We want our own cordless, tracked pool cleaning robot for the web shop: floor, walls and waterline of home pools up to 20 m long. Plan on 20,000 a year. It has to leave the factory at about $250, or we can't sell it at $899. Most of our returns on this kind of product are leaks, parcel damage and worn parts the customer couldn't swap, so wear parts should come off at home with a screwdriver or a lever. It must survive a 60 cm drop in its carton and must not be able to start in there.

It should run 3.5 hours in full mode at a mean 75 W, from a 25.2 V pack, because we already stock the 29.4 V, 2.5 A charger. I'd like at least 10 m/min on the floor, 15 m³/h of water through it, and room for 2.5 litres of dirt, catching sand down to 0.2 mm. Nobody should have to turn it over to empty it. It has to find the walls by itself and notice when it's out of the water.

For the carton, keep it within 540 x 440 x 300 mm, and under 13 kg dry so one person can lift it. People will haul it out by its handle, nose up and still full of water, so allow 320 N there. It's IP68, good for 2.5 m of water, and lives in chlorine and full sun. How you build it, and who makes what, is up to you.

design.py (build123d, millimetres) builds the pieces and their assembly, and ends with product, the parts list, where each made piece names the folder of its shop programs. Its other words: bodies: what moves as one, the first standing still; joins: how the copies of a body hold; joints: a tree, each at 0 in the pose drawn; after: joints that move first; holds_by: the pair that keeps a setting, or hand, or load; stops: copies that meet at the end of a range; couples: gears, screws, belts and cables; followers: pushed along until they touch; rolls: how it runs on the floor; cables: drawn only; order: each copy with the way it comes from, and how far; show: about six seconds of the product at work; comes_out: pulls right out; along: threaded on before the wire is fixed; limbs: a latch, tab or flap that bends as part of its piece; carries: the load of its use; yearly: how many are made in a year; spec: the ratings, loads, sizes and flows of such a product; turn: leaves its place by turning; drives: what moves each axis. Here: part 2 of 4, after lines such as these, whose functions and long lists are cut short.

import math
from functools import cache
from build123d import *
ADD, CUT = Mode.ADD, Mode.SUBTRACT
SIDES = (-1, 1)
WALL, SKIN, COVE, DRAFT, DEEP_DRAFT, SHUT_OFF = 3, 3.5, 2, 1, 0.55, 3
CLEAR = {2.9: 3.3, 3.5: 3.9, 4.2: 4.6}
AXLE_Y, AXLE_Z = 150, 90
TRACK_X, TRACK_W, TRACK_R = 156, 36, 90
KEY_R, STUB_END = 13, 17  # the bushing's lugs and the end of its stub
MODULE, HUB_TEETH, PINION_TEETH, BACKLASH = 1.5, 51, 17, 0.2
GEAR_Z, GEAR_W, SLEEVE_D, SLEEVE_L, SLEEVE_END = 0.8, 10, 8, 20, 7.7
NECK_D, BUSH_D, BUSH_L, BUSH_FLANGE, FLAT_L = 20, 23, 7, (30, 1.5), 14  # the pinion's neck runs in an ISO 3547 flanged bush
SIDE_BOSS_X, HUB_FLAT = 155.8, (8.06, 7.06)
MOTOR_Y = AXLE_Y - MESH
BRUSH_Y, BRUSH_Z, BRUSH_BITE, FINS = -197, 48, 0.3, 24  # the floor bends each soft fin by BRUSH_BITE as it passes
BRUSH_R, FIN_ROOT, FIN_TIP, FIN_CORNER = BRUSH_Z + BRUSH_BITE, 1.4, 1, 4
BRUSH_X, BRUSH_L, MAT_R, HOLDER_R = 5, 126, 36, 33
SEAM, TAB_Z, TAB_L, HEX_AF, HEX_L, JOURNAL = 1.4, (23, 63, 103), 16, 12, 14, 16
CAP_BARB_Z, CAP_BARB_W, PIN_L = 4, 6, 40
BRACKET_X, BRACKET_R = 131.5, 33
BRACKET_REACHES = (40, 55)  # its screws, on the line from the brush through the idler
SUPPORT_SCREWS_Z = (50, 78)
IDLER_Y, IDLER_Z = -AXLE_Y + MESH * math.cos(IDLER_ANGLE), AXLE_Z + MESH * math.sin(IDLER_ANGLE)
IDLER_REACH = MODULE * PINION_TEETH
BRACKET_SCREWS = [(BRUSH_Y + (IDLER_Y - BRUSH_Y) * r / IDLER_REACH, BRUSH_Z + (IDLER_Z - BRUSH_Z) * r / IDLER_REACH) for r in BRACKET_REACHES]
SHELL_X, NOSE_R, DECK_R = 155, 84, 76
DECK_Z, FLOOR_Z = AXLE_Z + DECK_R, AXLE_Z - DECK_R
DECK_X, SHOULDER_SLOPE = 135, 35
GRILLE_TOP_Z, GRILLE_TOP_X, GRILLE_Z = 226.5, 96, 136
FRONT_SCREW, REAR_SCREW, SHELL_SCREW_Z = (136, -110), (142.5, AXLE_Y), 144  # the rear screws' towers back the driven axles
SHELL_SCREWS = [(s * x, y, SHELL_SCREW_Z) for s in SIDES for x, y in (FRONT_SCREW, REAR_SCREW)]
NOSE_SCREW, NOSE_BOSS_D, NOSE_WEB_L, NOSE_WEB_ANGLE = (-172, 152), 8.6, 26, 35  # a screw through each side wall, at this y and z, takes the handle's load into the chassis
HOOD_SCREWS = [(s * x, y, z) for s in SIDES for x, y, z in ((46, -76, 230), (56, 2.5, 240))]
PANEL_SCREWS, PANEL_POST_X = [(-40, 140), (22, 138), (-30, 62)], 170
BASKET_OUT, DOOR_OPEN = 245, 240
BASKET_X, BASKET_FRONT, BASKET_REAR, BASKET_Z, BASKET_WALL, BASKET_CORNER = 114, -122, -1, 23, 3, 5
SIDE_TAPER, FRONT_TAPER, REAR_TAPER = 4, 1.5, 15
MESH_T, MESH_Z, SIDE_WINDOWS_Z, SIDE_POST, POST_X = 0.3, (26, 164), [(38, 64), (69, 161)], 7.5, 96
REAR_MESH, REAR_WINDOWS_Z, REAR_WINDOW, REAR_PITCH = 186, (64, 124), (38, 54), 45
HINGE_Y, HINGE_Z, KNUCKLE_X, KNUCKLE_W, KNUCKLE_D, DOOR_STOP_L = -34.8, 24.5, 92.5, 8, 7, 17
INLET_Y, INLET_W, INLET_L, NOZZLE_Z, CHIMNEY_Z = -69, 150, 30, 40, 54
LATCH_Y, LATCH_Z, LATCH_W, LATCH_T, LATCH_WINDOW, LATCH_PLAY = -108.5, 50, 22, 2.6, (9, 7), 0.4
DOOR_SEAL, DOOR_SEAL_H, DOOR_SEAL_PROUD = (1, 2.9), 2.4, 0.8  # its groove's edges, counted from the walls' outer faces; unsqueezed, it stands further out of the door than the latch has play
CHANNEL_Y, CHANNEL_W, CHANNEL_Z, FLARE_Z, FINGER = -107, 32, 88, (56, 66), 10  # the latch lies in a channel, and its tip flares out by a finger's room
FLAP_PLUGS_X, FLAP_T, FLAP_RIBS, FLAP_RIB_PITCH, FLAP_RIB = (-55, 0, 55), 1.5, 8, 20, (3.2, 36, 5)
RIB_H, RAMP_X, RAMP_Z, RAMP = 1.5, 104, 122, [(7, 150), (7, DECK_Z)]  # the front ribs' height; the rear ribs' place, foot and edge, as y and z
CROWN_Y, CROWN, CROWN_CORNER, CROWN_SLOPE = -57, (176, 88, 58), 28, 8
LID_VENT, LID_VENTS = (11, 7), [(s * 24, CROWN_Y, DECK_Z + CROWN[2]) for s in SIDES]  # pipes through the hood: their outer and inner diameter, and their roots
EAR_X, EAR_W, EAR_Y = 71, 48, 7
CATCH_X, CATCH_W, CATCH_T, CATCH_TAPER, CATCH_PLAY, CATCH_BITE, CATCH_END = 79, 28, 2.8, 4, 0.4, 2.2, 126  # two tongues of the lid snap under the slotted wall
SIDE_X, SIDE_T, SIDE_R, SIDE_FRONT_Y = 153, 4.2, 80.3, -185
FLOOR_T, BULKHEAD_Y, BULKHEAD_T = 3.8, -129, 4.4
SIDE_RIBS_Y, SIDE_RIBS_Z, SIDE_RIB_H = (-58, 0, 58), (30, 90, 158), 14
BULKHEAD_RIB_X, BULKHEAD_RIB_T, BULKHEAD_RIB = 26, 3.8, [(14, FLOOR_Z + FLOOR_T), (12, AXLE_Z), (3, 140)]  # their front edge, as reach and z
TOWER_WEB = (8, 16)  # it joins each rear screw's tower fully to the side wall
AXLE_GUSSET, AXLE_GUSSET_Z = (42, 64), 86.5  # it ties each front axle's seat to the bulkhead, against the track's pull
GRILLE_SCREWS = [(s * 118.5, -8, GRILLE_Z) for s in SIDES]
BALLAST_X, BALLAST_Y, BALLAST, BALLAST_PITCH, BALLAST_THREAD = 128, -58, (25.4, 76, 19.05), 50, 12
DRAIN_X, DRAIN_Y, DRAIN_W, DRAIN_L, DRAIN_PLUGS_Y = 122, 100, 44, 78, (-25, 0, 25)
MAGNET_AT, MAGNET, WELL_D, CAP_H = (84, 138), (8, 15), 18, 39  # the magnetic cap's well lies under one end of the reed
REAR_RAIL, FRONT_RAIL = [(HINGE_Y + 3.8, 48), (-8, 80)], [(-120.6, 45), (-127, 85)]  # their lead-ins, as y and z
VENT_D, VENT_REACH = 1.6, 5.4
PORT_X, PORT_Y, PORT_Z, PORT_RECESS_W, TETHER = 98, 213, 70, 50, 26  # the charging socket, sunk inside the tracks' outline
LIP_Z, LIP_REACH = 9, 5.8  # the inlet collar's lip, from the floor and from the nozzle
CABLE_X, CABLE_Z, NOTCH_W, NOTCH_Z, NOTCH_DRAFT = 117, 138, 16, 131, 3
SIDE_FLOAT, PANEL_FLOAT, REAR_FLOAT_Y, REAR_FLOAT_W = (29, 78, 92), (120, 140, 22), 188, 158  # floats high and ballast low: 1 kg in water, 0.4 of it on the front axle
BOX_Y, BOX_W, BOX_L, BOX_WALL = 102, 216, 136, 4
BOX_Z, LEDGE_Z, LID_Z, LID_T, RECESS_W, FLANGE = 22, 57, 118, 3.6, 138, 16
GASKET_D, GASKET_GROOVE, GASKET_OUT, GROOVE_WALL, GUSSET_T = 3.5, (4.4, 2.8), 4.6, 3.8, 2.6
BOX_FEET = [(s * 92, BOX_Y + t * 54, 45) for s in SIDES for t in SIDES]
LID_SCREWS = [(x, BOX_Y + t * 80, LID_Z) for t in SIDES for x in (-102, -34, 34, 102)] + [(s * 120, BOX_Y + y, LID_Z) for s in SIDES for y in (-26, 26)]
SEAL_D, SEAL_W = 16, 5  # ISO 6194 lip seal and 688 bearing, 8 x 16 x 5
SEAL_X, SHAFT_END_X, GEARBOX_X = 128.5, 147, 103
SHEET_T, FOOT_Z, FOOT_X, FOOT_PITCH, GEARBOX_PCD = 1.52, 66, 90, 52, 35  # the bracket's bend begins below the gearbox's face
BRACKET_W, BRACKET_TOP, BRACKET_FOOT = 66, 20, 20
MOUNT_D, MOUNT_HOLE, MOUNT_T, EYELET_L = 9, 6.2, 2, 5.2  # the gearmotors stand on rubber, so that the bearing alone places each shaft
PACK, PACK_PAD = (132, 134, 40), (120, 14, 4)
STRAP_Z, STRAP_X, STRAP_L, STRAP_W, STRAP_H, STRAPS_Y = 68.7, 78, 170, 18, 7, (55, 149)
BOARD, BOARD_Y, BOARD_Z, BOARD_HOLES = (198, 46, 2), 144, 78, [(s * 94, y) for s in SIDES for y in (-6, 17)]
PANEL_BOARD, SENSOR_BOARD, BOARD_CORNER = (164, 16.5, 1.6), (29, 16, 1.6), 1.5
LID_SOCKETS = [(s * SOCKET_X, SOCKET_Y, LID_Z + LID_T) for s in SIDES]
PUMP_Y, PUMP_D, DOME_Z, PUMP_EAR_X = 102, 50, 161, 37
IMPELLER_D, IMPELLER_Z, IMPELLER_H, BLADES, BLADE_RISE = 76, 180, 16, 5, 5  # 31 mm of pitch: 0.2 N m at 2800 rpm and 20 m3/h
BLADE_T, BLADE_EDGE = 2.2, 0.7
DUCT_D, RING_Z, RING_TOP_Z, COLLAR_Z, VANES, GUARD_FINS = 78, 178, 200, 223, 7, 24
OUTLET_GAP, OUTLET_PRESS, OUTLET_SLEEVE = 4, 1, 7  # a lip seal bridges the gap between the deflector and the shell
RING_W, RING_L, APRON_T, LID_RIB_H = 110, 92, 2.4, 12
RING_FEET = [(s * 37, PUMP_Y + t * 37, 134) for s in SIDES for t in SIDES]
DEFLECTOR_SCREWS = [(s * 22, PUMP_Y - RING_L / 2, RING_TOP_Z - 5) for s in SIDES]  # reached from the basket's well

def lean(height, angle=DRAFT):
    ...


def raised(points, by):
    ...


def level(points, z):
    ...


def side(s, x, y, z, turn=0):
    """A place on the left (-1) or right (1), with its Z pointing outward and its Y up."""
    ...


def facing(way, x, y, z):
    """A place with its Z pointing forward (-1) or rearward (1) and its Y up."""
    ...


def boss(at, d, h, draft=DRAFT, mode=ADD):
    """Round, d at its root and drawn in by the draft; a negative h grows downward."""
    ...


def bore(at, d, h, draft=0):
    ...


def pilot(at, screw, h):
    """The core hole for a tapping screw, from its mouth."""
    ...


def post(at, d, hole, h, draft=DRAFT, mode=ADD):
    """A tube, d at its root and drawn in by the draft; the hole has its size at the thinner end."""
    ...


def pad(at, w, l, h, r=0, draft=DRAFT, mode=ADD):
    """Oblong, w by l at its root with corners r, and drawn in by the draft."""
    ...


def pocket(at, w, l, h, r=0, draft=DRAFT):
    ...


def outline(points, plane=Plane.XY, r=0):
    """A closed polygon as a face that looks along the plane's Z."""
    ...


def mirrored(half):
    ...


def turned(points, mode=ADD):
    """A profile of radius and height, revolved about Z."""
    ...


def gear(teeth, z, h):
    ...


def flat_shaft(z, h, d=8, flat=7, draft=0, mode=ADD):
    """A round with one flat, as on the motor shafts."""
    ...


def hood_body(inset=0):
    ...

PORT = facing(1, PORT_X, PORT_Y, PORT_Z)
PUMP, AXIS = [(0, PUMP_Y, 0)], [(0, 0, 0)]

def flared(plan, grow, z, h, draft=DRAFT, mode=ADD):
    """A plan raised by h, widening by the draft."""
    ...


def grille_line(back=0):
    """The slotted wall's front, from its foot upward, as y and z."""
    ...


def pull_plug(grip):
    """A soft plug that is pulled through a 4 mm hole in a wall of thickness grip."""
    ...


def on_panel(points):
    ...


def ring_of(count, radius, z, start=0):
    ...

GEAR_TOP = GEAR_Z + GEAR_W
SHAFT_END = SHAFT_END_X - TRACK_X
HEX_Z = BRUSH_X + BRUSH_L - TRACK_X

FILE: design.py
def pinion_teeth(floor):
    gear(PINION_TEETH, GEAR_Z, GEAR_W)
    bore(level(AXIS, floor), 15.4, GEAR_TOP - floor, -DRAFT)


@cache
def make_drive_pinion():  # moulded over its hub
    mouth = SHAFT_END - FLAT_L
    with BuildPart() as pinion:
        pinion_teeth(GEAR_Z + 3)
        boss(level(AXIS, GEAR_Z), NECK_D - 0.05, mouth - GEAR_Z, DEEP_DRAFT)
        hexagon(HEX_AF, mouth, FLAT_L, 0, CUT)
        bore(level(AXIS, SHAFT_END), 4.4, 3)
        bore(level(AXIS, SHAFT_END + 3), 13.6, 12, -DEEP_DRAFT)
    return pinion.part


@cache
def make_pinion_hub():  # steel takes the torque from the shaft's flat, and spreads it over the pinion's hexagon
    with BuildPart() as hub:
        hexagon(HEX_AF, 0, FLAT_L, 0)
        flat_shaft(0, FLAT_L, *HUB_FLAT, mode=CUT)
    return hub.part


@cache
def make_idler_gear():
    foot = SIDE_BOSS_X - TRACK_X + 0.3
    with BuildPart() as idler:
        pinion_teeth(SLEEVE_END - 0.3)
        bore(level(AXIS, GEAR_Z), 16.4, 3)
        boss(level(AXIS, GEAR_Z + 3), 12.6, foot - GEAR_Z - 3)
        bore(level(AXIS, foot), SLEEVE_D + 0.2, 12)
    return idler.part


def hexagon(af, z, h, draft, mode=ADD):
    with BuildSketch(Plane.XY.offset(z), mode=Mode.PRIVATE) as plan:
        RegularPolygon(af / 2, 6, major_radius=False)
    extrude(plan.sketch, amount=h, taper=draft, mode=mode)


@cache
def make_brush_gear():
    with BuildPart() as wheel:
        pinion_teeth(GEAR_Z + 3)
        boss(level(AXIS, GEAR_Z), JOURNAL + 0.3, HEX_Z - GEAR_Z, DEEP_DRAFT)
        hexagon(HEX_AF, HEX_Z, -HEX_L, DEEP_DRAFT)
        bore(level(AXIS, HEX_Z - HEX_L), CLEAR[3.5], 3)
        bore(level(AXIS, HEX_Z - HEX_L + 3), 8.2, 45, -DEEP_DRAFT)
    return wheel.part


# ---------------------------------------------------------------- brushes

def holder_r(z):
    return HOLDER_R + 0.6 - lean(z, DEEP_DRAFT)


def tab_slots(mode, reach=8):
    pad([Location((HOLDER_R - 4, 0, z), (0, 90, 0)) for z in TAB_Z], TAB_L + 1, 5, reach, 0, 0, mode)


def barb_window(s, mode, reach=8):
    pad([Location((s * (HOLDER_R - 4), 0, CAP_BARB_Z + 1.9), (0, s * 90, 0))], 4.4, CAP_BARB_W + 0.4, reach, 0, 0, mode)


def barb_blades(mode=ADD):  # the windows under the cap's barbs
    pad(ring_of(2, holder_r(0) + 0.7, -2), 8, CAP_BARB_W + 0.6, CAP_BARB_Z + 2, 0, SHUT_OFF, mode)


@cache
def make_brush_holder():
    end, floor = BRUSH_L - WALL, BRUSH_L - HEX_L
    with BuildPart() as holder:
        turned([(holder_r(0) - 2.6, 0), (holder_r(0), 0), (holder_r(BRUSH_L), BRUSH_L), (0, BRUSH_L), (0, end), (holder_r(end) - 2.6, end)])
        hexagon(HEX_AF + 5, end, floor - 2.5 - end, DRAFT)
        fillet(holder.edges().filter_by(GeomType.CIRCLE).filter_by_position(Axis.Z, end - 0.1, end + 0.1), COVE)
        boss(level(AXIS, floor - 2.5), 7.4, -11)
        hexagon(HEX_AF + 0.1, BRUSH_L, -HEX_L, DEEP_DRAFT, CUT)
        pilot(level(AXIS, floor), 3.5, -14)
        tab_slots(CUT)
        for s in SIDES:
            barb_window(s, CUT)
    return holder.part


@cache
def make_brush_cap():
    seat, floor = holder_r(0) - 2.7, PIN_L / 2 - BRUSH_X + 0.6
    with BuildPart() as cap:
        turned([(3.27, -2), (holder_r(0) + 1.5, -2), (holder_r(0) + 1.5, 0), (seat, 0), (seat - lean(8, DEEP_DRAFT), 8), (seat - 0.7, 9), (seat - 2.2, 9), (seat - 2.3, 0.4),
                (5.6, 0.4), (5.3, floor + 2.2), (0, floor + 2.2), (0, floor), (3.1, floor)])
        bore(ring_of(6, 22, -2), 11, WALL)  # the roller floods and drains through these
        barb_blades(CUT)
        for s in SIDES:
            barb = [(seat - 1, CAP_BARB_Z), (seat + 0.55, CAP_BARB_Z), (seat + 0.5, CAP_BARB_Z + 0.6), (seat - 0.6, 8), (seat - 1, 8)]
            extrude(outline([(s * r, z) for r, z in barb], Plane.XZ), amount=CAP_BARB_W / 2 - 0.2, both=True)
    return cap.part


@cache
def make_brush_mat():
    with BuildPart() as mat:
        with BuildSketch():
            Circle(MAT_R)
            with PolarLocations(0, FINS, 180 / FINS):
                Polygon((MAT_R - 1, -FIN_ROOT / 2), (BRUSH_R + 1, -FIN_TIP / 2), (BRUSH_R + 1, FIN_TIP / 2), (MAT_R - 1, FIN_ROOT / 2), align=None)
        extrude(amount=BRUSH_L)
        with BuildPart(mode=Mode.INTERSECT) as tips:
            boss(AXIS, 2 * BRUSH_R, BRUSH_L, 0)
            fillet(tips.edges().filter_by(GeomType.CIRCLE), FIN_CORNER)
        bore(AXIS, 2 * holder_r(0), BRUSH_L, DEEP_DRAFT)
        for z in TAB_Z:  # the tabs at the seam
            under = holder_r(z + TAB_L / 2) - 2.7
            tab = [(MAT_R - 1, 2.4), (under, 2.4), (under, 3.2), (under - 2, 2), (under - 2, 0)]
            extrude(outline([*tab[:-1], *[(x, -y) for x, y in tab[-2::-1]]], Plane.XY.offset(z)), amount=TAB_L / 2, both=True)
        pocket([(HOLDER_R, 0, 0)], 16, SEAM, BRUSH_L, 0, 0)
    return mat.part


def side_wall_x(z):
    """The inner face of the chassis' side wall."""
    return SIDE_X - SIDE_T + lean(z - FLOOR_Z, DEEP_DRAFT)


@cache
def make_brush_bracket():
    """X runs toward the idler, whose sleeve dowels the bracket to the chassis."""
    tail, screws = BRACKET_REACHES[1] + 6, [(r, 0, 0) for r in BRACKET_REACHES]
    reach = side_wall_x(BRACKET_SCREWS[1][1]) - BRACKET_X - 0.04
    seat = [(IDLER_REACH, 0, TRACK_X + SLEEVE_END - SLEEVE_L - BRACKET_X)]
    with BuildPart() as bracket:
        with BuildSketch():
            Circle(BRACKET_R)
            with Locations((tail / 2, 0)):
                Trapezoid(2 * BRACKET_R - 6, tail, 77, rotation=-90)
        extrude(amount=WALL)
        turned([(BRACKET_R - 2.6, WALL), (BRACKET_R, WALL), (BRACKET_R - 0.5, 5), (BRACKET_R - 1.5, 6), (BRACKET_R - 2.5, 6)])
        boss(AXIS, JOURNAL + 6, 7)
        boss(screws, 8, reach)
        pilot(level(screws, reach), 3.5, -reach)
        boss(level(seat, 0), SLEEVE_D + 5, reach)
        bore(seat, SLEEVE_D + 0.05, reach)
        pilot(seat, 4.2, -reach)
        bore(AXIS, JOURNAL + 0.05, 7, -DEEP_DRAFT)
    return bracket.part


def bulkhead_y(z, way):
    return BULKHEAD_Y + way * (BULKHEAD_T / 2 - lean(z - FLOOR_Z, DEEP_DRAFT))


@cache
def make_brush_support():
    """Its Z runs along the brush axis, its X rearward."""
    tail = bulkhead_y(BRUSH_Z, -1) - BRUSH_Y - 0.1
    screws = [Location((tail, z - BRUSH_Z, 0), (0, -90, 0)) for z in SUPPORT_SCREWS_Z]
    with BuildPart() as support:
        with BuildSketch():
            Circle(14)
            Polygon((0, -14), (tail - 1, -8), (tail - 1, 40), (tail - 18, 38), (-7, 12), align=None)
        extrude(amount=1.5, both=True)
        for way in SIDES:
            boss(AXIS, 12, way * (BRUSH_X - 2.3), 0)
            pad([(tail - 1.5, 16, 0)], 3, 48, way * 10, 0, DEEP_DRAFT)
        boss(screws, 7.6, 14, 0)
        pilot(screws, 3.5, 14)
        bore(level(AXIS, -5), 6.15, 10)
    return support.part


# ---------------------------------------------------------------- chassis

def chassis_side():
    top = math.sqrt(SIDE_R**2 - (SIDE_FRONT_Y + AXLE_Y) ** 2)
    with BuildSketch(Plane.YZ, mode=Mode.PRIVATE) as plan:
        with BuildLine():
            Polyline((AXLE_Y, FLOOR_Z), (SIDE_FRONT_Y + 1.5, FLOOR_Z), (SIDE_FRONT_Y, FLOOR_Z + FLOOR_T), (SIDE_FRONT_Y + 1.6, AXLE_Z + top - 1), (-AXLE_Y - 8, AXLE_Z + SIDE_R - 0.6), (-AXLE_Y, AXLE_Z + SIDE_R), (AXLE_Y, AXLE_Z + SIDE_R))
            RadiusArc((AXLE_Y, AXLE_Z + SIDE_R), (AXLE_Y + SIDE_R, AXLE_Z), SIDE_R)
            Line((AXLE_Y + SIDE_R, AXLE_Z), (AXLE_Y + DECK_R, AXLE_Z))
            RadiusArc((AXLE_Y + DECK_R, AXLE_Z), (AXLE_Y, FLOOR_Z), DECK_R)
        make_face()
    return plan.sketch


def hollow_towers(tops, d, mode=ADD, wall=2.3):
    """Towers from the floor up to these points, cored from below."""
    for x, y, z in tops:
        if mode == ADD:
            boss([(x, y, z)], d, FLOOR_Z - z, -DEEP_DRAFT)
        else:
            bore([(x, y, z - WALL)], d - 2 * wall, FLOOR_Z + WALL - z - 1, -DEEP_DRAFT)


TOWERS = [(SHELL_SCREWS, 17.5), (BOX_FEET, 16), (raised(GRILLE_SCREWS, -12), 17.5), ([(*MAGNET_AT, LEDGE_Z - 0.5)], WELL_D)]
FLOOR_TOP, BULKHEAD_TOP = FLOOR_Z + FLOOR_T, DECK_Z - SKIN - 0.15
DOOR_Z = BASKET_Z - BASKET_WALL
CORING = (BULKHEAD_Y, FLOOR_TOP + 3)  # where three walls meet
BALLAST_SCREWS = [(s * BALLAST_X, BALLAST_Y + t * BALLAST_PITCH / 2, FLOOR_Z) for s in SIDES for t in SIDES]
DRAIN_PLUG_X = DRAIN_X + DRAIN_W / 2 - 6


def on_wall(points, turn=0):
    return [side(s, SIDE_X, y, z, turn) for s in SIDES for y, z in points]


AXLES = [(t * AXLE_Y, AXLE_Z) for t in SIDES]


def round_nozzle(grow, z, h, draft=DRAFT, mode=ADD, y=0):
    pad([(0, y, z)], INLET_W + 5.2 + 2 * grow, INLET_L + 5.2 + 2 * grow, h, 5 + grow, draft, mode)


def port_recess(grow, mode=ADD):
    """Round the charging socket and its cover's tether; it runs out through the underside."""
    pad([(PORT_X - 14 + PORT_RECESS_W / 2, PORT_Y + 15.05, PORT_Z + 14 + grow)], PORT_RECESS_W + 2 * grow, 30 + 2 * grow, -50, 4 + grow, -DEEP_DRAFT, mode)


def basket_rails(lead_in, back):
    """Two ribs on the floor that guide the basket's foot; above them it is free to tilt, so that it can't wedge."""
    (y, z), (top_y, top) = lead_in
    with BuildPart(mode=Mode.PRIVATE) as rails:
        pad([(s * POST_X, (y + back) / 2, FLOOR_TOP) for s in SIDES], 3.2, abs(back - y), top - FLOOR_TOP, 0, DEEP_DRAFT)
        way = math.copysign(1, back - y)
        split(bisect_by=Plane((0, y, z), z_dir=(0, way * (z - top), abs(top_y - y))), keep=Keep.BOTTOM)
    return rails.part


def bulkhead_ribs():
    """Two ribs on its front keep the suction from tipping the brushes' support."""
    edge = [(BULKHEAD_Y - reach, z) for reach, z in BULKHEAD_RIB]
    top = edge[-1][1]
    with BuildPart(mode=Mode.PRIVATE) as ribs:
        pad([(s * BULKHEAD_RIB_X, BULKHEAD_Y, FLOOR_TOP) for s in SIDES], BULKHEAD_RIB_T, 40, top - FLOOR_TOP, 0, DEEP_DRAFT)
        extrude(outline([(BULKHEAD_Y, FLOOR_TOP), *edge, (BULKHEAD_Y, top)], Plane.YZ), amount=SIDE_X, both=True, mode=Mode.INTERSECT)
    return ribs.part


def gusset_plan(grow, z):
    wide, long = (size * (1 + grow / AXLE_GUSSET[0]) for size in AXLE_GUSSET)
    return outline([(SIDE_X - wide, BULKHEAD_Y), (SIDE_X, BULKHEAD_Y), (SIDE_X, BULKHEAD_Y - long)], Plane.XY.offset(z)).face()


@cache
def gusset_blocks():
    """The front corners between the bulkhead and the side walls, filled from the floor to the axles."""
    with BuildPart(mode=Mode.PRIVATE) as blocks:
        flared(gusset_plan, 0, AXLE_GUSSET_Z, FLOOR_Z - AXLE_GUSSET_Z, SHUT_OFF + 1)
        mirror(about=Plane.YZ)
    return blocks.part


@cache
def gusset_room():
    """It cores the blocks from below and leaves their tops. The side walls lean the other way here, about the brush brackets' seat."""
    half, long = side_wall_x(IDLER_Z) + lean(IDLER_Z - FLOOR_Z, DEEP_DRAFT), 2 * AXLE_GUSSET[1]
    with BuildPart(mode=Mode.PRIVATE) as room:
        pad([(0, bulkhead_y(FLOOR_Z, -1) - long / 2, FLOOR_Z)], 2 * half, long, AXLE_GUSSET_Z - WALL - FLOOR_Z, COVE + 0.5, DEEP_DRAFT)
        fillet(room.edges().group_by(Axis.Z)[-1], WALL / 2)
        add(gusset_blocks(), mode=Mode.INTERSECT)
    return room.part


@cache
def make_chassis():
    top = AXLE_Z + SIDE_R - 0.3
    with BuildPart() as chassis:
        with BuildSketch(Plane.YZ):  # floor, rear wall and bulkhead
            with Locations((AXLE_Y, AXLE_Z)):
                Circle(DECK_R)
                Circle(DECK_R - FLOOR_T, mode=CUT)
                Rectangle(DECK_R, DECK_R, align=(Align.MIN, Align.MAX), mode=Mode.INTERSECT)
            Polygon((BULKHEAD_Y - 14, FLOOR_Z), (AXLE_Y, FLOOR_Z), (AXLE_Y, FLOOR_TOP), (BULKHEAD_Y - 16, FLOOR_TOP), align=None)
            Polygon((bulkhead_y(FLOOR_Z, -1), FLOOR_Z), (bulkhead_y(FLOOR_Z, 1), FLOOR_Z), (bulkhead_y(top, 1), top), (bulkhead_y(top, -1), top), align=None)
        extrude(amount=SIDE_X, both=True)
        dip = mirrored([(DECK_X + 1.8, BULKHEAD_TOP), (DECK_X + 1.8 + 10 / lean(1, SHOULDER_SLOPE), BULKHEAD_TOP + 10)])
        extrude(outline(dip, Plane.XZ.offset(-BULKHEAD_Y)), amount=5, both=True, mode=CUT)
        for s in SIDES:
            wall = [(s * SIDE_X, FLOOR_Z), (s * side_wall_x(FLOOR_Z), FLOOR_Z), (s * side_wall_x(180), 180), (s * SIDE_X, 180)]
            extrude(outline(wall, Plane.XZ), amount=240, both=True)
        in_tub = lambda at: at.Y > BULKHEAD_Y and math.dist((max(at.Y, AXLE_Y), at.Z), AXLES[1]) < DECK_R - 1
        corners = lambda: chassis.edges().filter_by(lambda edge: edge.length > 10 and in_tub(edge.center()) and edge.is_interior)
        fillet(corners().group_by(Axis.Z)[-1], COVE + 0.5)
        fillet(corners().filter_by_position(Axis.Z, FLOOR_Z, AXLE_Z / 2), COVE)
        for tops, d in TOWERS:
            hollow_towers(tops, d)
        pad([(s * (REAR_SCREW[0] + TOWER_WEB[0] / 2), AXLE_Y, SHELL_SCREW_Z) for s in SIDES], *TOWER_WEB, FLOOR_Z - SHELL_SCREW_Z, 0, -DEEP_DRAFT)
        port_recess(FLOOR_T)
        add(gusset_blocks())
        add(gusset_room(), mode=CUT)
        roots = chassis.edges().filter_by_position(Axis.Z, AXLE_GUSSET_Z - 0.1, AXLE_GUSSET_Z + 0.1).filter_by_position(Axis.Y, SIDE_FRONT_Y, BULKHEAD_Y)
        fillet(roots.filter_by(Plane.XY).filter_by(lambda edge: edge.is_interior), WALL / 2)
        add(bulkhead_ribs())
        extrude(chassis_side(), amount=SIDE_X + 1, both=True, mode=Mode.INTERSECT)
        boss(raised(GRILLE_SCREWS, -12), 8, 12)
        round_nozzle(0, FLOOR_TOP, NOZZLE_Z - FLOOR_TOP, y=INLET_Y)
        pad([(s * 90, basket_size(BASKET_Z)[0], FLOOR_TOP) for s in SIDES], 2.2, 70, DOOR_Z - FLOOR_TOP)  # the basket stands on these
        pad([(0, y, FLOOR_TOP) for y in (24, 75, 130)], 2 * DRAIN_X - DRAIN_W - 4, 2.2, 3.5)
        add(basket_rails(REAR_RAIL, REAR_RAIL[1][0] + 3))
        add(basket_rails(FRONT_RAIL, BULKHEAD_Y))
        for tops, d in TOWERS:
            hollow_towers(tops, d, CUT)
        bore([(x, y + VENT_REACH, z) for tops, d in TOWERS if tops is not BOX_FEET for x, y, z in tops], VENT_D, -WALL)  # the tall towers flood
        port_recess(0, CUT)
        bore([PORT * Pos(0, 0, 1)], 12.2, -6)
        bore([PORT * Pos(-TETHER, 0, 1)], 4, -6)
        bore(SHELL_SCREWS + BOX_FEET, CLEAR[4.2], -WALL)
        pilot(GRILLE_SCREWS, 3.5, -12)
        pocket([(0, INLET_Y, FLOOR_Z)], INLET_W + 0.6, INLET_L + 0.6, NOZZLE_Z - FLOOR_Z, 2.6)
        bore(BALLAST_SCREWS, 4.4, FLOOR_T)
        pocket([(s * (DRAIN_X + x), DRAIN_Y, FLOOR_Z) for s in SIDES for x in (-14, -4, 6)], 6, DRAIN_L - 12, FLOOR_T, 2.5)
        bore([(s * DRAIN_PLUG_X, DRAIN_Y + y, FLOOR_Z) for s in SIDES for y in DRAIN_PLUGS_Y], 4, FLOOR_T)
        stub = STUB_END + TRACK_X - SIDE_X
        boss(on_wall(AXLES), 9.6, stub, DEEP_DRAFT)
        for turn in (45, 135):
            pad(on_wall(AXLES, turn), 18.1, 2.4, stub, 0, DEEP_DRAFT)
        pilot([p * Pos(0, 0, stub) for p in on_wall(AXLES)], 4.2, -stub)
        bore(on_wall([(y + t * KEY_R, z) for y, z in AXLES for t in SIDES]), 3.8, -SIDE_T)
        idler = on_wall([(IDLER_Y, IDLER_Z)])
        boss(idler, SLEEVE_D + 5, SIDE_BOSS_X - SIDE_X)
        bore([p * Pos(0, 0, -SIDE_T) for p in idler], SLEEVE_D + 0.05, 10)
        motors = on_wall([(MOTOR_Y, AXLE_Z)])
        boss(motors, BUSH_FLANGE[0], SIDE_BOSS_X - BUSH_FLANGE[1] - SIDE_X)
        bore([p * Pos(0, 0, -SIDE_T) for p in motors], BUSH_D, 10)
        pad(on_wall([(y, (SIDE_RIBS_Z[0] + SIDE_RIBS_Z[-1]) / 2) for y in SIDE_RIBS_Y]), 2.4, SIDE_RIBS_Z[-1] - SIDE_RIBS_Z[0] + 2.4, SIDE_RIB_H, 0, DEEP_DRAFT)
        pad(on_wall([(0, z) for z in SIDE_RIBS_Z]), 2 * SIDE_RIBS_Y[-1], 2.4, SIDE_RIB_H, 0, DEEP_DRAFT)
        pocket(on_wall([CORING]), 6, 7, -1.6, 1)
        boss(on_wall(PANEL_SCREWS), 10.4, PANEL_POST_X - SIDE_X)
        bore([p * Pos(0, 0, -SIDE_T) for p in on_wall(PANEL_SCREWS)], CLEAR[4.2], 25, -DEEP_DRAFT)
        bore(on_wall(BRACKET_SCREWS), CLEAR[3.5], -SIDE_T)
        bore(on_wall([NOSE_SCREW]), CLEAR[4.2], -SIDE_T)
        bore([facing(1, 0, BULKHEAD_Y - 3, z) for z in SUPPORT_SCREWS_Z], CLEAR[3.5], 6)
        pocket([(-CABLE_X, BULKHEAD_Y, BULKHEAD_TOP)], NOTCH_W, 8, NOTCH_Z - BULKHEAD_TOP, 0, NOTCH_DRAFT)  # for the panel cable's grommet
    return chassis.part


@cache
def make_collar():
    """The basket's chimney bends its lip in by a millimetre: it seals the inlet, and holds the basket down with 10 N."""
    with BuildPart() as collar:
        round_nozzle(LIP_REACH, LIP_Z, 9, 22)
        round_nozzle(LIP_REACH - 1.9, LIP_Z, 4, 22, CUT)
        round_nozzle(1.5, 0, LIP_Z + 6, 0)
        round_nozzle(0, 0, 20, mode=CUT)
    return collar.part


@cache
def make_grommet():
    """Z runs along the cable, Y up."""
    top, low, half = BULKHEAD_TOP - CABLE_Z, NOTCH_Z - CABLE_Z, bulkhead_y(NOTCH_Z - 2.5, 1) - BULKHEAD_Y
    figure = lambda grow: mirrored([(NOTCH_W / 2 + grow - lean(top - low, NOTCH_DRAFT), low - grow), (NOTCH_W / 2 + grow, top)])
    with BuildPart() as grommet:
        extrude(outline(figure(0)), amount=half, both=True)
        for z in (-half - 2, half):
            extrude(outline(figure(2.5), Plane.XY.offset(z)), amount=2)
        bore(level(AXIS, -5), 5, 10)
        pocket([(0, top / 2 + 1, -5)], 0.4, top, 10, 0, 0)  # slit, to go round the finished lead
    return grommet.part


def magnet_room(mode=ADD):
    grip, seat = MAGNET[0] / 2 - 0.15, CAP_H - MAGNET[1]
    turned([(0, 1), (3, 1), (3, seat), (grip, seat), (grip, CAP_H), (0, CAP_H)], mode)


@cache
def make_magnetic_cap():
    """Z is 0 on the chassis' underside; two ribs hold it in its well."""
    stem = WELL_D / 2 - 2.5
    ribs = [point for z in (3, 8) for point in ((stem, z), (stem + 0.85, z + 0.6), (stem + 0.85, z + 1.4), (stem, z + 3))]
    with BuildPart() as cap:
        turned([(0, -2), (11, -2), (11, 0), (stem, 0), *ribs, (stem, CAP_H - 1), (stem - 1, CAP_H), (0, CAP_H)])
        pad([(0, 0, -2)], 16, 3, -6, 1)
        magnet_room(CUT)
    return cap.part


def flap(w, l, plugs, grip):
    """A soft sheet with plugs that are pulled through a wall of thickness grip."""
    with BuildPart() as sheet:
        pad(AXIS, w, l, -FLAP_T, 3, 0)
        with Locations(*plugs):
            add(pull_plug(grip))
    return sheet.part


@cache
def make_drain_flap():
    return flap(DRAIN_W, DRAIN_L, [(DRAIN_PLUG_X - DRAIN_X, y) for y in DRAIN_PLUGS_Y], FLOOR_T)


@cache
def make_ballast():
    with BuildPart() as bar:
        Box(*BALLAST, align=(Align.CENTER, Align.CENTER, Align.MIN))
        holes = [(0, t * BALLAST_PITCH / 2, 0) for t in SIDES]
        bore(holes, 3.3, BALLAST[2])
        bore(holes, 4, BALLAST_THREAD)
    return bar.part


@cache
def make_side_float():
    with BuildPart() as block:
        Box(*SIDE_FLOAT, align=(Align.CENTER, Align.CENTER, Align.MIN))
        fillet(block.edges().filter_by(Axis.X), 4)
        y, z = PANEL_SCREWS[-1]
        bore([side(1, -SIDE_FLOAT[0], y - BALLAST_Y, z - FLOOR_TOP - BALLAST[2])], 12, 2 * SIDE_FLOAT[0])  # for the screwdriver
    return block.part


@cache
def make_panel_float():
    with BuildPart() as block:
        pad(AXIS, *PANEL_FLOAT, 6, 0)
        bore(level(on_panel(PANEL_SCREWS), 0), 11, PANEL_FLOAT[2])
    return block.part


@cache
def make_rear_float():
    with BuildPart() as block:
        with BuildSketch(Plane.YZ) as section:
            with Locations((AXLE_Y, AXLE_Z)):
                Circle(DECK_R - FLOOR_T)
            split(bisect_by=Plane.YZ.offset(REAR_FLOAT_Y), keep=Keep.TOP)
            fillet(section.vertices().group_by(Axis.X)[0], 3)
        extrude(amount=REAR_FLOAT_W / 2, both=True)
    return block.part


# ---------------------------------------------------------------- basket

BASKET_H, MESH_H, MESH_MIDDLE = DECK_Z - BASKET_Z, MESH_Z[1] - MESH_Z[0], sum(MESH_Z) / 2
CHIMNEY = (INLET_W + 15, INLET_L + 15)
SHELF_Y = INLET_Y + CHIMNEY[1] / 2 - 5
WINDOW_MIDDLE = LATCH_Z + LATCH_PLAY - LATCH_WINDOW[1] / 2


def basket_walls(z, inset=0):
    """At a height: the x of the right wall, and the y of the front and the rear one."""
    less = lambda taper: inset / math.cos(math.radians(taper)) + (DECK_Z - z) * lean(1, taper)
    return BASKET_X - less(SIDE_TAPER), BASKET_FRONT + less(FRONT_TAPER), BASKET_REAR - less(REAR_TAPER)


def basket_size(z, inset=0):
    """At a height: the y of the middle, the width and the length."""
    x, front, rear = basket_walls(z, inset)
    return (front + rear) / 2, 2 * x, rear - front


def side_figure(heights, margin):
    """A trapezium on a side wall that keeps this margin from the front and the rear, as y and z."""
    return [(basket_walls(z, margin)[wall], z) for wall, order in ((2, heights), (1, heights[::-1])) for z in order]


def basket_body(inset, *heights):
    with BuildPart(mode=Mode.PRIVATE) as body:
        extrude(outline(side_figure(heights, inset), Plane.YZ), amount=2 * BASKET_X, both=True)
        extrude(outline(mirrored([(basket_walls(z, inset)[0], z) for z in heights]), Plane.XZ), amount=2 * BASKET_X, both=True, mode=Mode.INTERSECT)
        fillet(body.edges().filter_by(Plane.XY, reverse=True), BASKET_CORNER - inset)
    return body.part


def side_mesh_corners():
    return [(y - INLET_Y, z - MESH_MIDDLE) for y, z in side_figure(MESH_Z, BASKET_CORNER + 0.2)]


def side_mesh_places():
    """Against the side walls' inner faces; the left sheet is the right one turned over."""
    x = basket_walls(MESH_MIDDLE, BASKET_WALL)[0]
    return [side(1, s * x, INLET_Y, MESH_MIDDLE) * Rot(s * SIDE_TAPER, 0, 0) * Pos(0, 0, -MESH_T * (s < 0)) for s in SIDES]


def rear_mesh_place():
    return facing(1, 0, basket_walls(MESH_MIDDLE, BASKET_WALL)[2], MESH_MIDDLE) * Rot(REAR_TAPER, 0, 0)


@cache
def make_side_mesh():  # woven mesh of 180 micron, drawn as a closed sheet
    with BuildPart() as panel:
        extrude(outline(side_mesh_corners(), r=2), amount=MESH_T)
    return panel.part


@cache
def make_rear_mesh():  # the same mesh
    with BuildPart() as panel:
        pad(AXIS, REAR_MESH, MESH_H, MESH_T, 2, 0)
    return panel.part


def hinge_places(x):
    return [side(s, x, HINGE_Y, HINGE_Z) for s in SIDES]


def channel_back(grow, mode=CUT):
    """The wall behind the latch's channel, as it stands into the basket."""
    pad([(0, CHANNEL_Y - 13, BASKET_Z - 1)], CHANNEL_W + 8 + 2 * grow, 33.2 + 2 * grow, CHANNEL_Z + 4.4 - BASKET_Z + grow, 4 + grow, DEEP_DRAFT, mode)


@cache
def basket_room():
    with BuildPart(mode=Mode.PRIVATE) as room:
        add(basket_body(BASKET_WALL, BASKET_Z - 1, DECK_Z + 1))
        channel_back(0)
    return room.part


def rear_rib(x, edge):
    with BuildPart(mode=Mode.PRIVATE) as rib:
        pad([facing(1, x, HINGE_Y - 8, BASKET_Z)], 3, 3 * BASKET_H, 52, 0, DEEP_DRAFT)
        extrude(outline(edge, Plane.YZ.offset(x)), amount=2, both=True, mode=Mode.INTERSECT)
    add(rib.part)

@cache
def make_basket_frame():
    front = lambda x, z: facing(-1, x, basket_walls(z)[1] + 1, z)
    in_rear_wall = lambda z: (basket_walls(z, 1)[2], z)
    rib_z = (BASKET_Z + 10 + DECK_Z) / 2
    opened = Pos(0, HINGE_Y, HINGE_Z) * Rot(DOOR_OPEN, 0, 0)
    stop = [tuple((opened * Pos(0, -reach, DOOR_Z - HINGE_Z)).position)[1:] for reach in (0, DOOR_STOP_L)]
    with BuildPart() as frame:
        add(basket_body(0, BASKET_Z, DECK_Z))
        for x, h in ((POST_X, RIB_H), (POST_X - 10, RIB_H - 0.4)):  # guide ribs, which follow the wall's taper
            pad([front(s * x, rib_z) * Rot(FRONT_TAPER, 0, 0) for s in SIDES], 2.2, BASKET_H - 10.4, 1 + h)
        for s in SIDES:
            rear_rib(s * RAMP_X, [in_rear_wall(RAMP_Z), *RAMP, in_rear_wall(DECK_Z)])
            rear_rib(s * (KNUCKLE_X - 2), [*stop, in_rear_wall(stop[1][1] + 8), in_rear_wall(stop[0][1])])  # the open door lies on these
        post([front(0, 113)], 30, 26, 3.4)
        boss([front(0, 150)], 15, 2.7)
        pad([front(x, 137) for x in (-6, 0, 6)], 1.6, 22, 2.4)
        pad([front(s * x, 157) for s in SIDES for x in (26, 31)], 1.6, 17, 2.4)
        pad([front(0, 149)], 53, 1.6, 2.2)
        pad([front(s * 17, 159) for s in SIDES], 9, 6, 2.4, 1)  # eyelets
        pocket([front(s * 17, 159) * Pos(0, 0, 1.2) for s in SIDES], 5, 2.4, 2, 1, -DRAFT)
        pad([front(s * 54, 160) for s in SIDES], 42, 11.6, 1.7)  # a band under the lid, with its tabs
        pad([front(s * x, 161) for s in SIDES for x in (45, 65)], 2.4, 5, 2.4)
        pad([front(s * (POST_X - 5), 164) for s in SIDES], 14, 2, 2.3)
        pocket([facing(-1, 0, CHANNEL_Y, CHANNEL_Z - 40)], CHANNEL_W, 80, 20, 5, -3)
        boss(hinge_places(KNUCKLE_X), KNUCKLE_D, KNUCKLE_W, 0)
        pad([(s * (KNUCKLE_X + KNUCKLE_W / 2), HINGE_Y - 3.5, BASKET_Z) for s in SIDES], KNUCKLE_W, 7, 4.95, 0, 0)
        add(basket_room(), mode=CUT)
        barb = [(CHANNEL_Y + 1, LATCH_Z), (LATCH_Y - 2.2, LATCH_Z), (LATCH_Y - 2.2, LATCH_Z - 0.8), (CHANNEL_Y + 1, LATCH_Z - 6)]
        extrude(outline(barb, Plane.YZ), amount=LATCH_WINDOW[0] / 2 - 0.6, both=True)
        bore(hinge_places(KNUCKLE_X - 1), 2.95, KNUCKLE_W + 2)
        for s, place in zip(SIDES, side_mesh_places()):
            for heights in SIDE_WINDOWS_Z:
                window = outline([(s * y, z) for y, z in side_figure(heights, SIDE_POST)], r=2.5)
                add(side(s, BASKET_X - 15, 0, 0) * extrude(window, amount=16, taper=-DRAFT, mode=Mode.PRIVATE), mode=CUT)
            add(place * make_side_mesh(), mode=CUT)
        pocket([facing(1, k * REAR_PITCH, basket_walls(z)[2] - 12, z) for k in (-1.5, -0.5, 0.5, 1.5) for z in REAR_WINDOWS_Z], *REAR_WINDOW, 20, 6, -DRAFT)
        add(rear_mesh_place() * make_rear_mesh(), mode=CUT)
    return frame.part


def catch_line():
    """A tongue's rear face, as y and z: down from its root, over the ramp that holds, the nose and the lead-in."""
    foot = grille_line()[0][0]
    nose, under = foot + CATCH_BITE, GRILLE_Z - CATCH_PLAY * math.sqrt(2)
    return [(EAR_Y - lean(DECK_Z - GRILLE_Z, DEEP_DRAFT), DECK_Z), (EAR_Y, under + foot - EAR_Y), (nose, under - CATCH_BITE), (nose - 0.1, under - CATCH_BITE - 1), (EAR_Y - 0.4, CATCH_END)]


def catch_taper(reach, mode=ADD):
    """The tongues' width, which narrows downward, so far to the front and the rear."""
    for s in SIDES:
        pad([(s * CATCH_X, EAR_Y, DECK_Z)], CATCH_W, 2 * reach, CATCH_END - DECK_Z, 0, CATCH_TAPER, mode)


def crown(inset, mode=ADD):
    wide, long, high = CROWN
    pad([(0, CROWN_Y, DECK_Z)], wide - 2 * inset, long - 2 * inset, high - inset, CROWN_CORNER - inset, CROWN_SLOPE, mode)


def screw_towers(d, under, mode=ADD):
    for x, y, z in raised(HOOD_SCREWS, -under):
        boss([(x, y, z)], d, DECK_Z - z, -DEEP_DRAFT, mode)


@cache
def make_basket_lid():
    middle, wide, long = basket_size(DECK_Z)
    root = catch_line()[0][0]
    with BuildPart() as tongue:
        extrude(outline([*catch_line(), (root - CATCH_T + 1, CATCH_END), (root - CATCH_T, DECK_Z)], Plane.YZ), amount=BASKET_X, both=True)
        with BuildPart(mode=Mode.INTERSECT):
            catch_taper(12)
    with BuildPart() as lid:
        pad([(0, middle, DECK_Z)], wide, long, BASKET_WALL, BASKET_CORNER)
        pad([(s * EAR_X, root - 8, DECK_Z) for s in SIDES], EAR_W, 16, BASKET_WALL, 1)
        add(basket_body(BASKET_WALL + 0.15, DECK_Z - 3, DECK_Z))  # the spigot
        pocket([(0, middle, DECK_Z)], wide - 11.4, long - 11.4, -3, 1, -DRAFT)
        add(tongue.part)
        crown(0)
        screw_towers(11.4, 0)
        crown(BASKET_WALL - 0.4, CUT)
        screw_towers(7.4, 2.5, CUT)
        bore(HOOD_SCREWS, CLEAR[2.9], -3)
        with BuildPart():  # the basket's air leaves through these pipes, which end flush with the hood
            boss(raised(LID_VENTS, -1), LID_VENT[0], 50, DEEP_DRAFT)
            add(hood_body(), mode=Mode.INTERSECT)
        bore(raised(LID_VENTS, -BASKET_WALL), LID_VENT[1], 50, DEEP_DRAFT)
    return lid.part


def seal_block(inset):
    """What lies within the frame's walls at the door, less inset from their outer faces, and beside the latch's channel."""
    middle, *size = basket_size(BASKET_Z, inset)
    depth, grow = DOOR_SEAL_H - DOOR_SEAL_PROUD, inset - BASKET_WALL
    pad([(0, middle, BASKET_Z)], *size, -depth, BASKET_CORNER - inset, 0)
    pocket([(0, CHANNEL_Y - 13, BASKET_Z)], CHANNEL_W + 8 + 2 * grow, 33.2 + 2 * grow, -depth, 4 + grow, 0)


@cache
def make_door_seal(press=0.1):
    """Drawn as the frame's walls squeeze it; it is wider than its groove by press on each side."""
    outer, inner = DOOR_SEAL
    with BuildPart() as ring:
        seal_block(outer - press)
        with BuildPart(mode=CUT):
            seal_block(inner + press)
    return ring.part


def latch_line(share):
    """Along the latch from its root to its tip, as y and z: its inner face (0), its outer face (1) or between."""
    knee, tip = FLARE_Z
    inner = [(LATCH_Y, BASKET_Z), (LATCH_Y - 0.3, knee), (CHANNEL_Y - FINGER, tip)]
    outer = [(LATCH_Y - LATCH_T, BASKET_Z), (LATCH_Y - LATCH_T + 0.3, knee - 0.8), (CHANNEL_Y - FINGER - 1.6, tip - 1.3)]
    return [(a + (c - a) * share, b + (d - b) * share) for (a, b), (c, d) in zip(inner, outer)]


@cache
def make_basket_door():
    middle, *size = basket_size(BASKET_Z)
    lip_y, *lip = basket_size(BASKET_Z, BASKET_WALL + 0.25)
    wide, long = CHIMNEY
    with BuildPart() as door:
        pad([(0, middle, DOOR_Z)], *size, BASKET_WALL, BASKET_CORNER)
        with BuildPart():  # a lip laps the joint
            pad([(0, lip_y, BASKET_Z)], *lip, 3, 2, 3)
            channel_back(0.3)
            with BuildPart(mode=CUT):
                pad([(0, lip_y, BASKET_Z)], *[span - 3.6 for span in lip], 3, 0.6, -DRAFT)
                channel_back(2.1)
        pad([(0, INLET_Y, BASKET_Z)], wide + 4.6, long + 4.6, CHIMNEY_Z - BASKET_Z, 12.2, DEEP_DRAFT)
        pocket([(0, INLET_Y, DOOR_Z)], wide, long, CHIMNEY_Z - 2.2 - DOOR_Z, 9.9, DEEP_DRAFT)
        pocket([(0, INLET_Y, DOOR_Z)], wide + 2, long + 2, 1.2, 10.9, 45)
        pocket([(0, INLET_Y - 5.5, CHIMNEY_Z)], wide - 4, long - 16, -2.2, 8, 0)
        bore([(x, SHELF_Y, CHIMNEY_Z) for x in FLAP_PLUGS_X], 4, -2.2)
        extrude(outline(latch_line(0) + latch_line(1)[::-1], Plane.YZ), amount=LATCH_W / 2, both=True)
        pocket([facing(-1, 0, LATCH_Y + 1, WINDOW_MIDDLE)], *LATCH_WINDOW, 4, 0, 0)
        inner = KNUCKLE_X - 0.4 - KNUCKLE_W
        boss(hinge_places(inner), KNUCKLE_D, KNUCKLE_W, 0)
        rear, front = basket_walls(BASKET_Z)[2], HINGE_Y - KNUCKLE_D / 2
        neck = [(rear - 1, DOOR_Z), (rear, DOOR_Z), (HINGE_Y, HINGE_Z - KNUCKLE_D / 2 + 0.1), (HINGE_Y, HINGE_Z), (front, HINGE_Z), (front, BASKET_Z), (rear - 1, BASKET_Z)]
        for s in SIDES:
            extrude(outline(neck, Plane.YZ.offset(s * (inner + KNUCKLE_W / 2))), amount=KNUCKLE_W / 2, both=True)
        bore(hinge_places(inner), 3.3, KNUCKLE_W)
        add(make_door_seal(0), mode=CUT)  # its groove
    return door.part


@cache
def make_inlet_flap():  # its ribs reach from seat to seat, so that it bears a full basket
    wide, long, high = FLAP_RIB
    start = INLET_Y - SHELF_Y + 5
    with BuildPart() as sheet:
        add(flap(CHIMNEY[0] + 3, CHIMNEY[1] + 3, [(x, INLET_Y - SHELF_Y) for x in FLAP_PLUGS_X], 2.2))
        pad([((k - (FLAP_RIBS - 1) / 2) * FLAP_RIB_PITCH, start + long / 2, -FLAP_T) for k in range(FLAP_RIBS)], wide, long, -high, 0, 3)
        pad([(0, start + long - 1.5, -FLAP_T)], CHIMNEY[0] - 3, 2.4, -3, 0, 3)
    return sheet.part


# ---------------------------------------------------------------- sealed box and pump

LEDGE_TOP, LID_TOP = LEDGE_Z + BOX_WALL, LID_Z + LID_T
FLANGE_Z = LID_Z - 4.2
MOTOR_FEET = [(s * FOOT_X, MOTOR_Y + t * FOOT_PITCH / 2, FOOT_Z - MOUNT_T) for s in SIDES for t in SIDES]
STRAP_SCREWS = [(s * STRAP_X, y, STRAP_Z) for s in SIDES for y in STRAPS_Y]
BOARD_SCREWS = [(x, BOARD_Y + y, BOARD_Z) for x, y in BOARD_HOLES]
PUMP_EARS = [(s * PUMP_EAR_X, PUMP_Y, LID_Z) for s in SIDES]
BEARING_X = SEAL_X - 3 * SEAL_W - 0.5
PUMP_SEAL_Z, PUMP_SHAFT_Z = DOME_Z + 4.5, IMPELLER_Z + IMPELLER_H - 3


def box_plan(grow, z, h, draft, mode=ADD, width=BOX_W, r=8):
    pad([(0, BOX_Y, z)], width + 2 * grow, BOX_L + 2 * grow, h, r + grow, draft, mode)


def shaft_places(x):
    return [side(s, x, MOTOR_Y, AXLE_Z) for s in SIDES]


def gussets():
    """Between each lid screw's boss and the wall."""
    toward = lambda x, y: (180 if x > 0 else 0) if abs(x) > BOX_W / 2 else (270 if y > BOX_Y else 90)
    return [Location((x, y, FLANGE_Z), (0, 0, toward(x, y))) * Pos(5.5, 0, 0) for x, y, z in LID_SCREWS]


@cache
def make_box(seat=SEAL_D):
    """The bearings' and seals' seats are moulded to a smaller size and bored."""
    groove_w, groove_h = GASKET_GROOVE
    with BuildPart() as box:
        box_plan(BOX_WALL, LEDGE_Z, LID_Z - LEDGE_Z, -DEEP_DRAFT)
        box_plan(BOX_WALL, LEDGE_Z, BOX_Z - LEDGE_Z, DEEP_DRAFT, width=RECESS_W, r=4)
        box_plan(FLANGE, LID_Z, FLANGE_Z - LID_Z, DRAFT, r=2)
        box_plan(GASKET_OUT + groove_w / 2 + GROOVE_WALL, FLANGE_Z, LID_Z - groove_h - GROOVE_WALL - FLANGE_Z, 10)  # a full wall goes round the groove
        fillet(box.faces().filter_by(Plane.XY).sort_by(Axis.Z)[-3].inner_wires()[0].edges(), COVE)
        boss(level(LID_SCREWS, FLANGE_Z), 7.4, -11)
        pad(gussets(), 8, GUSSET_T, -10.5)
        boss(level(MOTOR_FEET, LEDGE_Z), 6.8, -4)
        boss(level(BOX_FEET, LEDGE_Z), 9, BOX_FEET[0][2] - LEDGE_Z)
        boss(shaft_places(BOX_W / 2), SEAL_D + 7.4, SEAL_X - BOX_W / 2)
        with BuildPart(mode=CUT):
            box_plan(GASKET_OUT + groove_w / 2, LID_Z, -groove_h, 0)
            box_plan(GASKET_OUT - groove_w / 2, LID_Z, -groove_h, 0, CUT)
        with BuildPart(mode=CUT) as room:
            box_plan(0, LEDGE_TOP, LID_Z - LEDGE_TOP, -DEEP_DRAFT)
            fillet(room.edges().group_by(Axis.Z)[0], COVE)
            box_plan(lean(2 * COVE, DEEP_DRAFT), LEDGE_TOP + 2 * COVE, BOX_Z - LEDGE_Z - 2 * COVE, DEEP_DRAFT, width=RECESS_W, r=4)
            fillet(room.edges().group_by(Axis.Z)[0], COVE)
        for tops, d, floor in ((MOTOR_FEET, MOUNT_D - 0.5, LEDGE_Z - 1.5), (STRAP_SCREWS, 6.8, LEDGE_TOP - 2.5), (BOARD_SCREWS, 6.8, LEDGE_TOP - 2.5)):
            boss(level(tops, LEDGE_TOP), d, tops[0][2] - LEDGE_TOP)
            pilot(tops, 2.9, floor - tops[0][2])
        pilot(LID_SCREWS, 3.5, -13.2)
        pilot(BOX_FEET, 4.2, 12.5)
        bore(shaft_places(SEAL_X), seat, BEARING_X - SEAL_X)
        bore(shaft_places(SEAL_X), SEAL_D + 1.2, -1, 45)
        bore(shaft_places(BEARING_X), 13, -8)
    return box.part


@cache
def make_gasket():
    with BuildPart() as gasket:
        with BuildSketch(Plane.XY.offset(GASKET_D / 2), mode=Mode.PRIVATE) as line:
            RectangleRounded(BOX_W + 2 * GASKET_OUT, BOX_L + 2 * GASKET_OUT, 8 + GASKET_OUT)
        path = line.sketch.wire()
        with BuildSketch(Plane(path @ 0, z_dir=path % 0)):
            Circle(GASKET_D / 2)
        sweep(path=path)
    return gasket.part


@cache
def make_box_lid():
    with BuildPart() as lid:
        box_plan(FLANGE, LID_Z, LID_T, DRAFT, r=2)
        box_plan(0.3, LID_Z, -3, 5)
        box_plan(-1.9, LID_Z, -3, -DRAFT, CUT)
        box_plan(7.4, LID_TOP, LID_RIB_H, DRAFT)
        box_plan(5, LID_TOP, LID_RIB_H, -DRAFT, CUT)
        pad([(0, BOX_Y, LID_TOP)], BOX_W + 12, 2.4, LID_RIB_H)
        pad([(x, BOX_Y, LID_TOP) for x in (-60, 0, 60)], 2.4, BOX_L + 12, LID_RIB_H)
        boss(level(PUMP, LID_TOP), PUMP_D + 9, DOME_Z + LID_T - LID_TOP, DEEP_DRAFT)
        fillet(lid.edges().group_by(Axis.Z)[-1], 3)
        pad([Pos(0, PUMP_Y) * p for p in ring_of(GUARD_FINS, DUCT_D / 2 - 4.5, LID_TOP)], 13, 2.6, RING_Z - 1 - LID_TOP, 0, DEEP_DRAFT)  # fins keep fingers from the impeller
        boss(level(PUMP, DOME_Z), SEAL_D + 7.4, PUMP_SEAL_Z + 2 * SEAL_W + 0.6 - DOME_Z)
        boss(level(RING_FEET + PUMP_EARS, LID_TOP), 8, RING_FEET[0][2] - LID_TOP)
        bore(level(PUMP, LID_Z), PUMP_D + 2, DOME_Z - LID_Z, DEEP_DRAFT)
        bore(level(PUMP, DOME_Z), 14.1, 2)
        bore(level(PUMP, DOME_Z), 9.5, 6)
        bore(level(PUMP, PUMP_SEAL_Z), SEAL_D, 12)
        bore(level(PUMP, PUMP_SEAL_Z + 2 * SEAL_W + 0.6), SEAL_D + 1.2, -0.6, 45)
        pilot(RING_FEET, 3.5, -12.5)
        pilot(PUMP_EARS, 3.5, 12.5)
        bore(LID_SCREWS, CLEAR[3.5], LID_T)
        bore(LID_SOCKETS, 12.2, -LID_T)
    return lid.part


def gearbox_holes(z):
    return ring_of(4, GEARBOX_PCD / 2, z, 45)


@cache
def make_motor_bracket():
    """Z runs along the motor shaft from the gearbox's face."""
    low = FOOT_Z - AXLE_Z
    with BuildPart() as bracket:
        with BuildSketch(Plane.YZ) as section:
            Polygon((low, -BRACKET_FOOT), (low + SHEET_T, -BRACKET_FOOT), (low + SHEET_T, 0), (BRACKET_TOP, 0), (BRACKET_TOP, SHEET_T), (low, SHEET_T), align=None)
            fillet(section.vertices().sort_by_distance((low + SHEET_T, 0, 0))[0], SHEET_T)
            fillet(section.vertices().sort_by_distance((low, SHEET_T, 0))[0], 2 * SHEET_T)
        extrude(amount=BRACKET_W / 2, both=True)
        bore(AXIS, 25.2, SHEET_T)
        bore(gearbox_holes(0), 4.3, SHEET_T)
        bore([Location((t * FOOT_PITCH / 2, low, FOOT_X - GEARBOX_X), (-90, 0, 0)) for t in SIDES], MOUNT_HOLE, SHEET_T)
    return bracket.part


@cache
def make_strap():
    with BuildPart() as strap:
        with BuildSketch(Plane.YZ) as section:
            Polygon(*mirrored([(STRAP_W / 2, 0), (STRAP_W / 2, STRAP_H), (STRAP_W / 2 - SHEET_T, STRAP_H), (STRAP_W / 2 - SHEET_T, SHEET_T)]), align=None)
            fillet(section.vertices().group_by(Axis.Y)[1], SHEET_T)
            fillet(section.vertices().group_by(Axis.Y)[0], 2 * SHEET_T)
        extrude(amount=STRAP_L / 2, both=True)
        bore([(s * STRAP_X, 0, 0) for s in SIDES], 3.4, SHEET_T)
    return strap.part


@cache
def make_battery_pad():
    with BuildPart() as cushion:
        pad(AXIS, *PACK_PAD, 2, 0)
    return cushion.part


def blade(drop=0):
    """One blade with bevelled edges, lofted from the hub to beyond the tip; with drop, all that lies under its middle."""
    sections = []
    for radius, half in ((5, 2.6), (IMPELLER_D / 2 + 1, 20)):
        slant = math.hypot(1, BLADE_RISE / (2 * half)) / 2
        on = lambda along, up: (along * half, 2 + BLADE_RISE * (1 - along) / 2 + up * slant)
        stations = ((-1, BLADE_EDGE), (-0.5, BLADE_T), (0.5, BLADE_T), (1, BLADE_EDGE))
        points = [on(along, t) for along, t in stations] + [on(along, -t) for along, t in stations[::-1]]
        if drop:
            ridge = [on(-1.1, 0), on(1.1, 0)]
            points = [*ridge, *[(y + math.copysign(lean(z + drop, SHUT_OFF + 1), y), -drop) for y, z in ridge[::-1]]]
        sections.append(outline(points, Plane.YZ.offset(radius)).face())
    return loft(sections, ruled=True, mode=Mode.PRIVATE)


@cache
def make_impeller():
    with BuildPart() as impeller:
        with PolarLocations(0, BLADES):
            add(blade())
        boss(AXIS, IMPELLER_D, IMPELLER_H, 0, Mode.INTERSECT)
        boss(AXIS, 15, IMPELLER_H, DEEP_DRAFT)
        chamfer(impeller.edges().group_by(Axis.Z)[-1], 1)
        flat_shaft(0, IMPELLER_H - 3, 8.3, 7.3, DEEP_DRAFT, CUT)
        bore(AXIS, 4.4, IMPELLER_H)
    return impeller.part


@cache
def make_guide_ring():
    under, foot = RING_TOP_Z - 2.6, RING_FEET[0][2]
    with BuildPart() as ring:
        pad(level(PUMP, RING_TOP_Z), RING_W, RING_L, -2.6, 14, DEEP_DRAFT)
        boss(level(PUMP, under), DUCT_D + 6.4, RING_Z - under)
        boss(level(RING_FEET, under), 13.6, foot - under, DEEP_DRAFT)
        pad([(x, y + 5.5, under) for x, y, z in DEFLECTOR_SCREWS], 6.8, 10.9, -5.6, 0, DEEP_DRAFT)
        bore(level(PUMP, RING_TOP_Z), DUCT_D, RING_Z - RING_TOP_Z, -DEEP_DRAFT)
        bore(level(PUMP, RING_Z), DUCT_D + 3.4, 3, 30)
        bore(level(RING_FEET, RING_TOP_Z), 9.4, foot + WALL - RING_TOP_Z, DEEP_DRAFT)
        bore(RING_FEET, CLEAR[3.5], WALL)
        pilot([facing(-1, *p) for p in DEFLECTOR_SCREWS], 2.9, -10)
    return ring.part


@cache
def make_deflector():
    h, base = COLLAR_Z - OUTLET_GAP - RING_TOP_Z, level(PUMP, RING_TOP_Z)
    with BuildPart() as deflector:
        boss(base, DUCT_D + 5.6, h)
        front = PUMP_Y - RING_L / 2 - APRON_T
        pad([(0, front + 11, RING_TOP_Z)], 54, 22, 2.6)
        pad([(0, front + APRON_T / 2, RING_TOP_Z)], 54, APRON_T, -9.5, 0, DEEP_DRAFT)
        bore(base, DUCT_D, h, -DEEP_DRAFT)
        pad([Pos(base[0]) * p for p in ring_of(VANES, DUCT_D / 4 + 5, 1.5, 90)], DUCT_D / 2 - 7, 2, h - 1.5, 0, DEEP_DRAFT)
        boss(raised(base, 1.5), 20, h - 1.5)
        bore(raised(base, 1.5), 15, h - 4, DRAFT)
        bore([facing(-1, *p) for p in DEFLECTOR_SCREWS], CLEAR[2.9], APRON_T)
    return deflector.part


@cache
def make_outlet_seal():
    """A sleeve on the deflector's rim, which is its Z zero; the shell's collar bends its lip down, and the jet presses it shut."""
    r, tip = DUCT_D / 2, OUTLET_GAP + OUTLET_PRESS
    with BuildPart() as seal:
        turned([(r + 2.3, -OUTLET_SLEEVE), (r + 4.5, -OUTLET_SLEEVE), (r + 4.5, 0), (r + 3.7, 1.6), (r + 1.2, tip), (r, tip - 1.2), (r + 1.6, 1), (r + 1.6, 0), (r + 2.3, 0)])
    return seal.part


def bare_board(size, holes=()):
    with BuildPart() as board:
        pad(AXIS, *size, BOARD_CORNER, 0)
        if holes:
            bore(level(holes, 0), 3.2, size[2])
    return board.part


def make_main_board():
    return bare_board(BOARD, BOARD_HOLES)


def make_panel_board():
    return bare_board(PANEL_BOARD)


def make_sensor_board():
    return bare_board(SENSOR_BOARD)


# ---------------------------------------------------------------- bought parts

def pan_screw(d, length, head_d, head_h, point):
    with BuildPart() as screw:
        turned([(0, -length), (0.1 * d if point > d / 2 else 0.39 * d, -length), (d / 2, point - length), (d / 2, 0), (head_d / 2, 0), (head_d / 2, 0.5 * head_h), (0.33 * head_d, head_h), (0, head_h)])
        for turn in (0, 90):
            pocket([Location((0, 0, head_h), (0, 0, turn))], 0.5 * head_d, 0.12 * head_d, -0.5 * head_h, 0, 0)
    return screw.part


def make_tapping_screw(d, length):
    return pan_screw(d, length, 1.9 * d, 0.83 * d, 0.8 * d)


def make_machine_screw(d, length):
    return pan_screw(d, length, 2 * d, 0.775 * d, 0.12 * d)


def make_ring(inner, outer, h):
    with BuildPart() as ring:
        post(AXIS, outer, inner, h, 0)
    return ring.part


def make_lip_seal():
    with BuildPart() as seal:
        turned([(5.6, 0), (SEAL_D / 2 + 0.1, 0), (SEAL_D / 2 + 0.1, SEAL_W), (6.8, SEAL_W), (6.8, 1.6), (5.4, 1.6), (5.4, 4.4), (4.4, 4.4), (3.8, 3.4)])
    return seal.part


def motor_shaft(start, end, d=8):
    """Its chamfer and the ramp of its flat lead it through the bearing and the seals' lips."""
    with BuildPart() as shaft:
        turned([(0, start), (d / 2, start), (d / 2, end - 1.2), (3.4, end), (0, end)])
        extrude(outline([(3, end), (3, end - FLAT_L), (4.5, end - FLAT_L - 3), (4.5, end)], Plane.XZ), amount=4, both=True, mode=CUT)
        bore(level(AXIS, end), 4, -12)
    return shaft.part
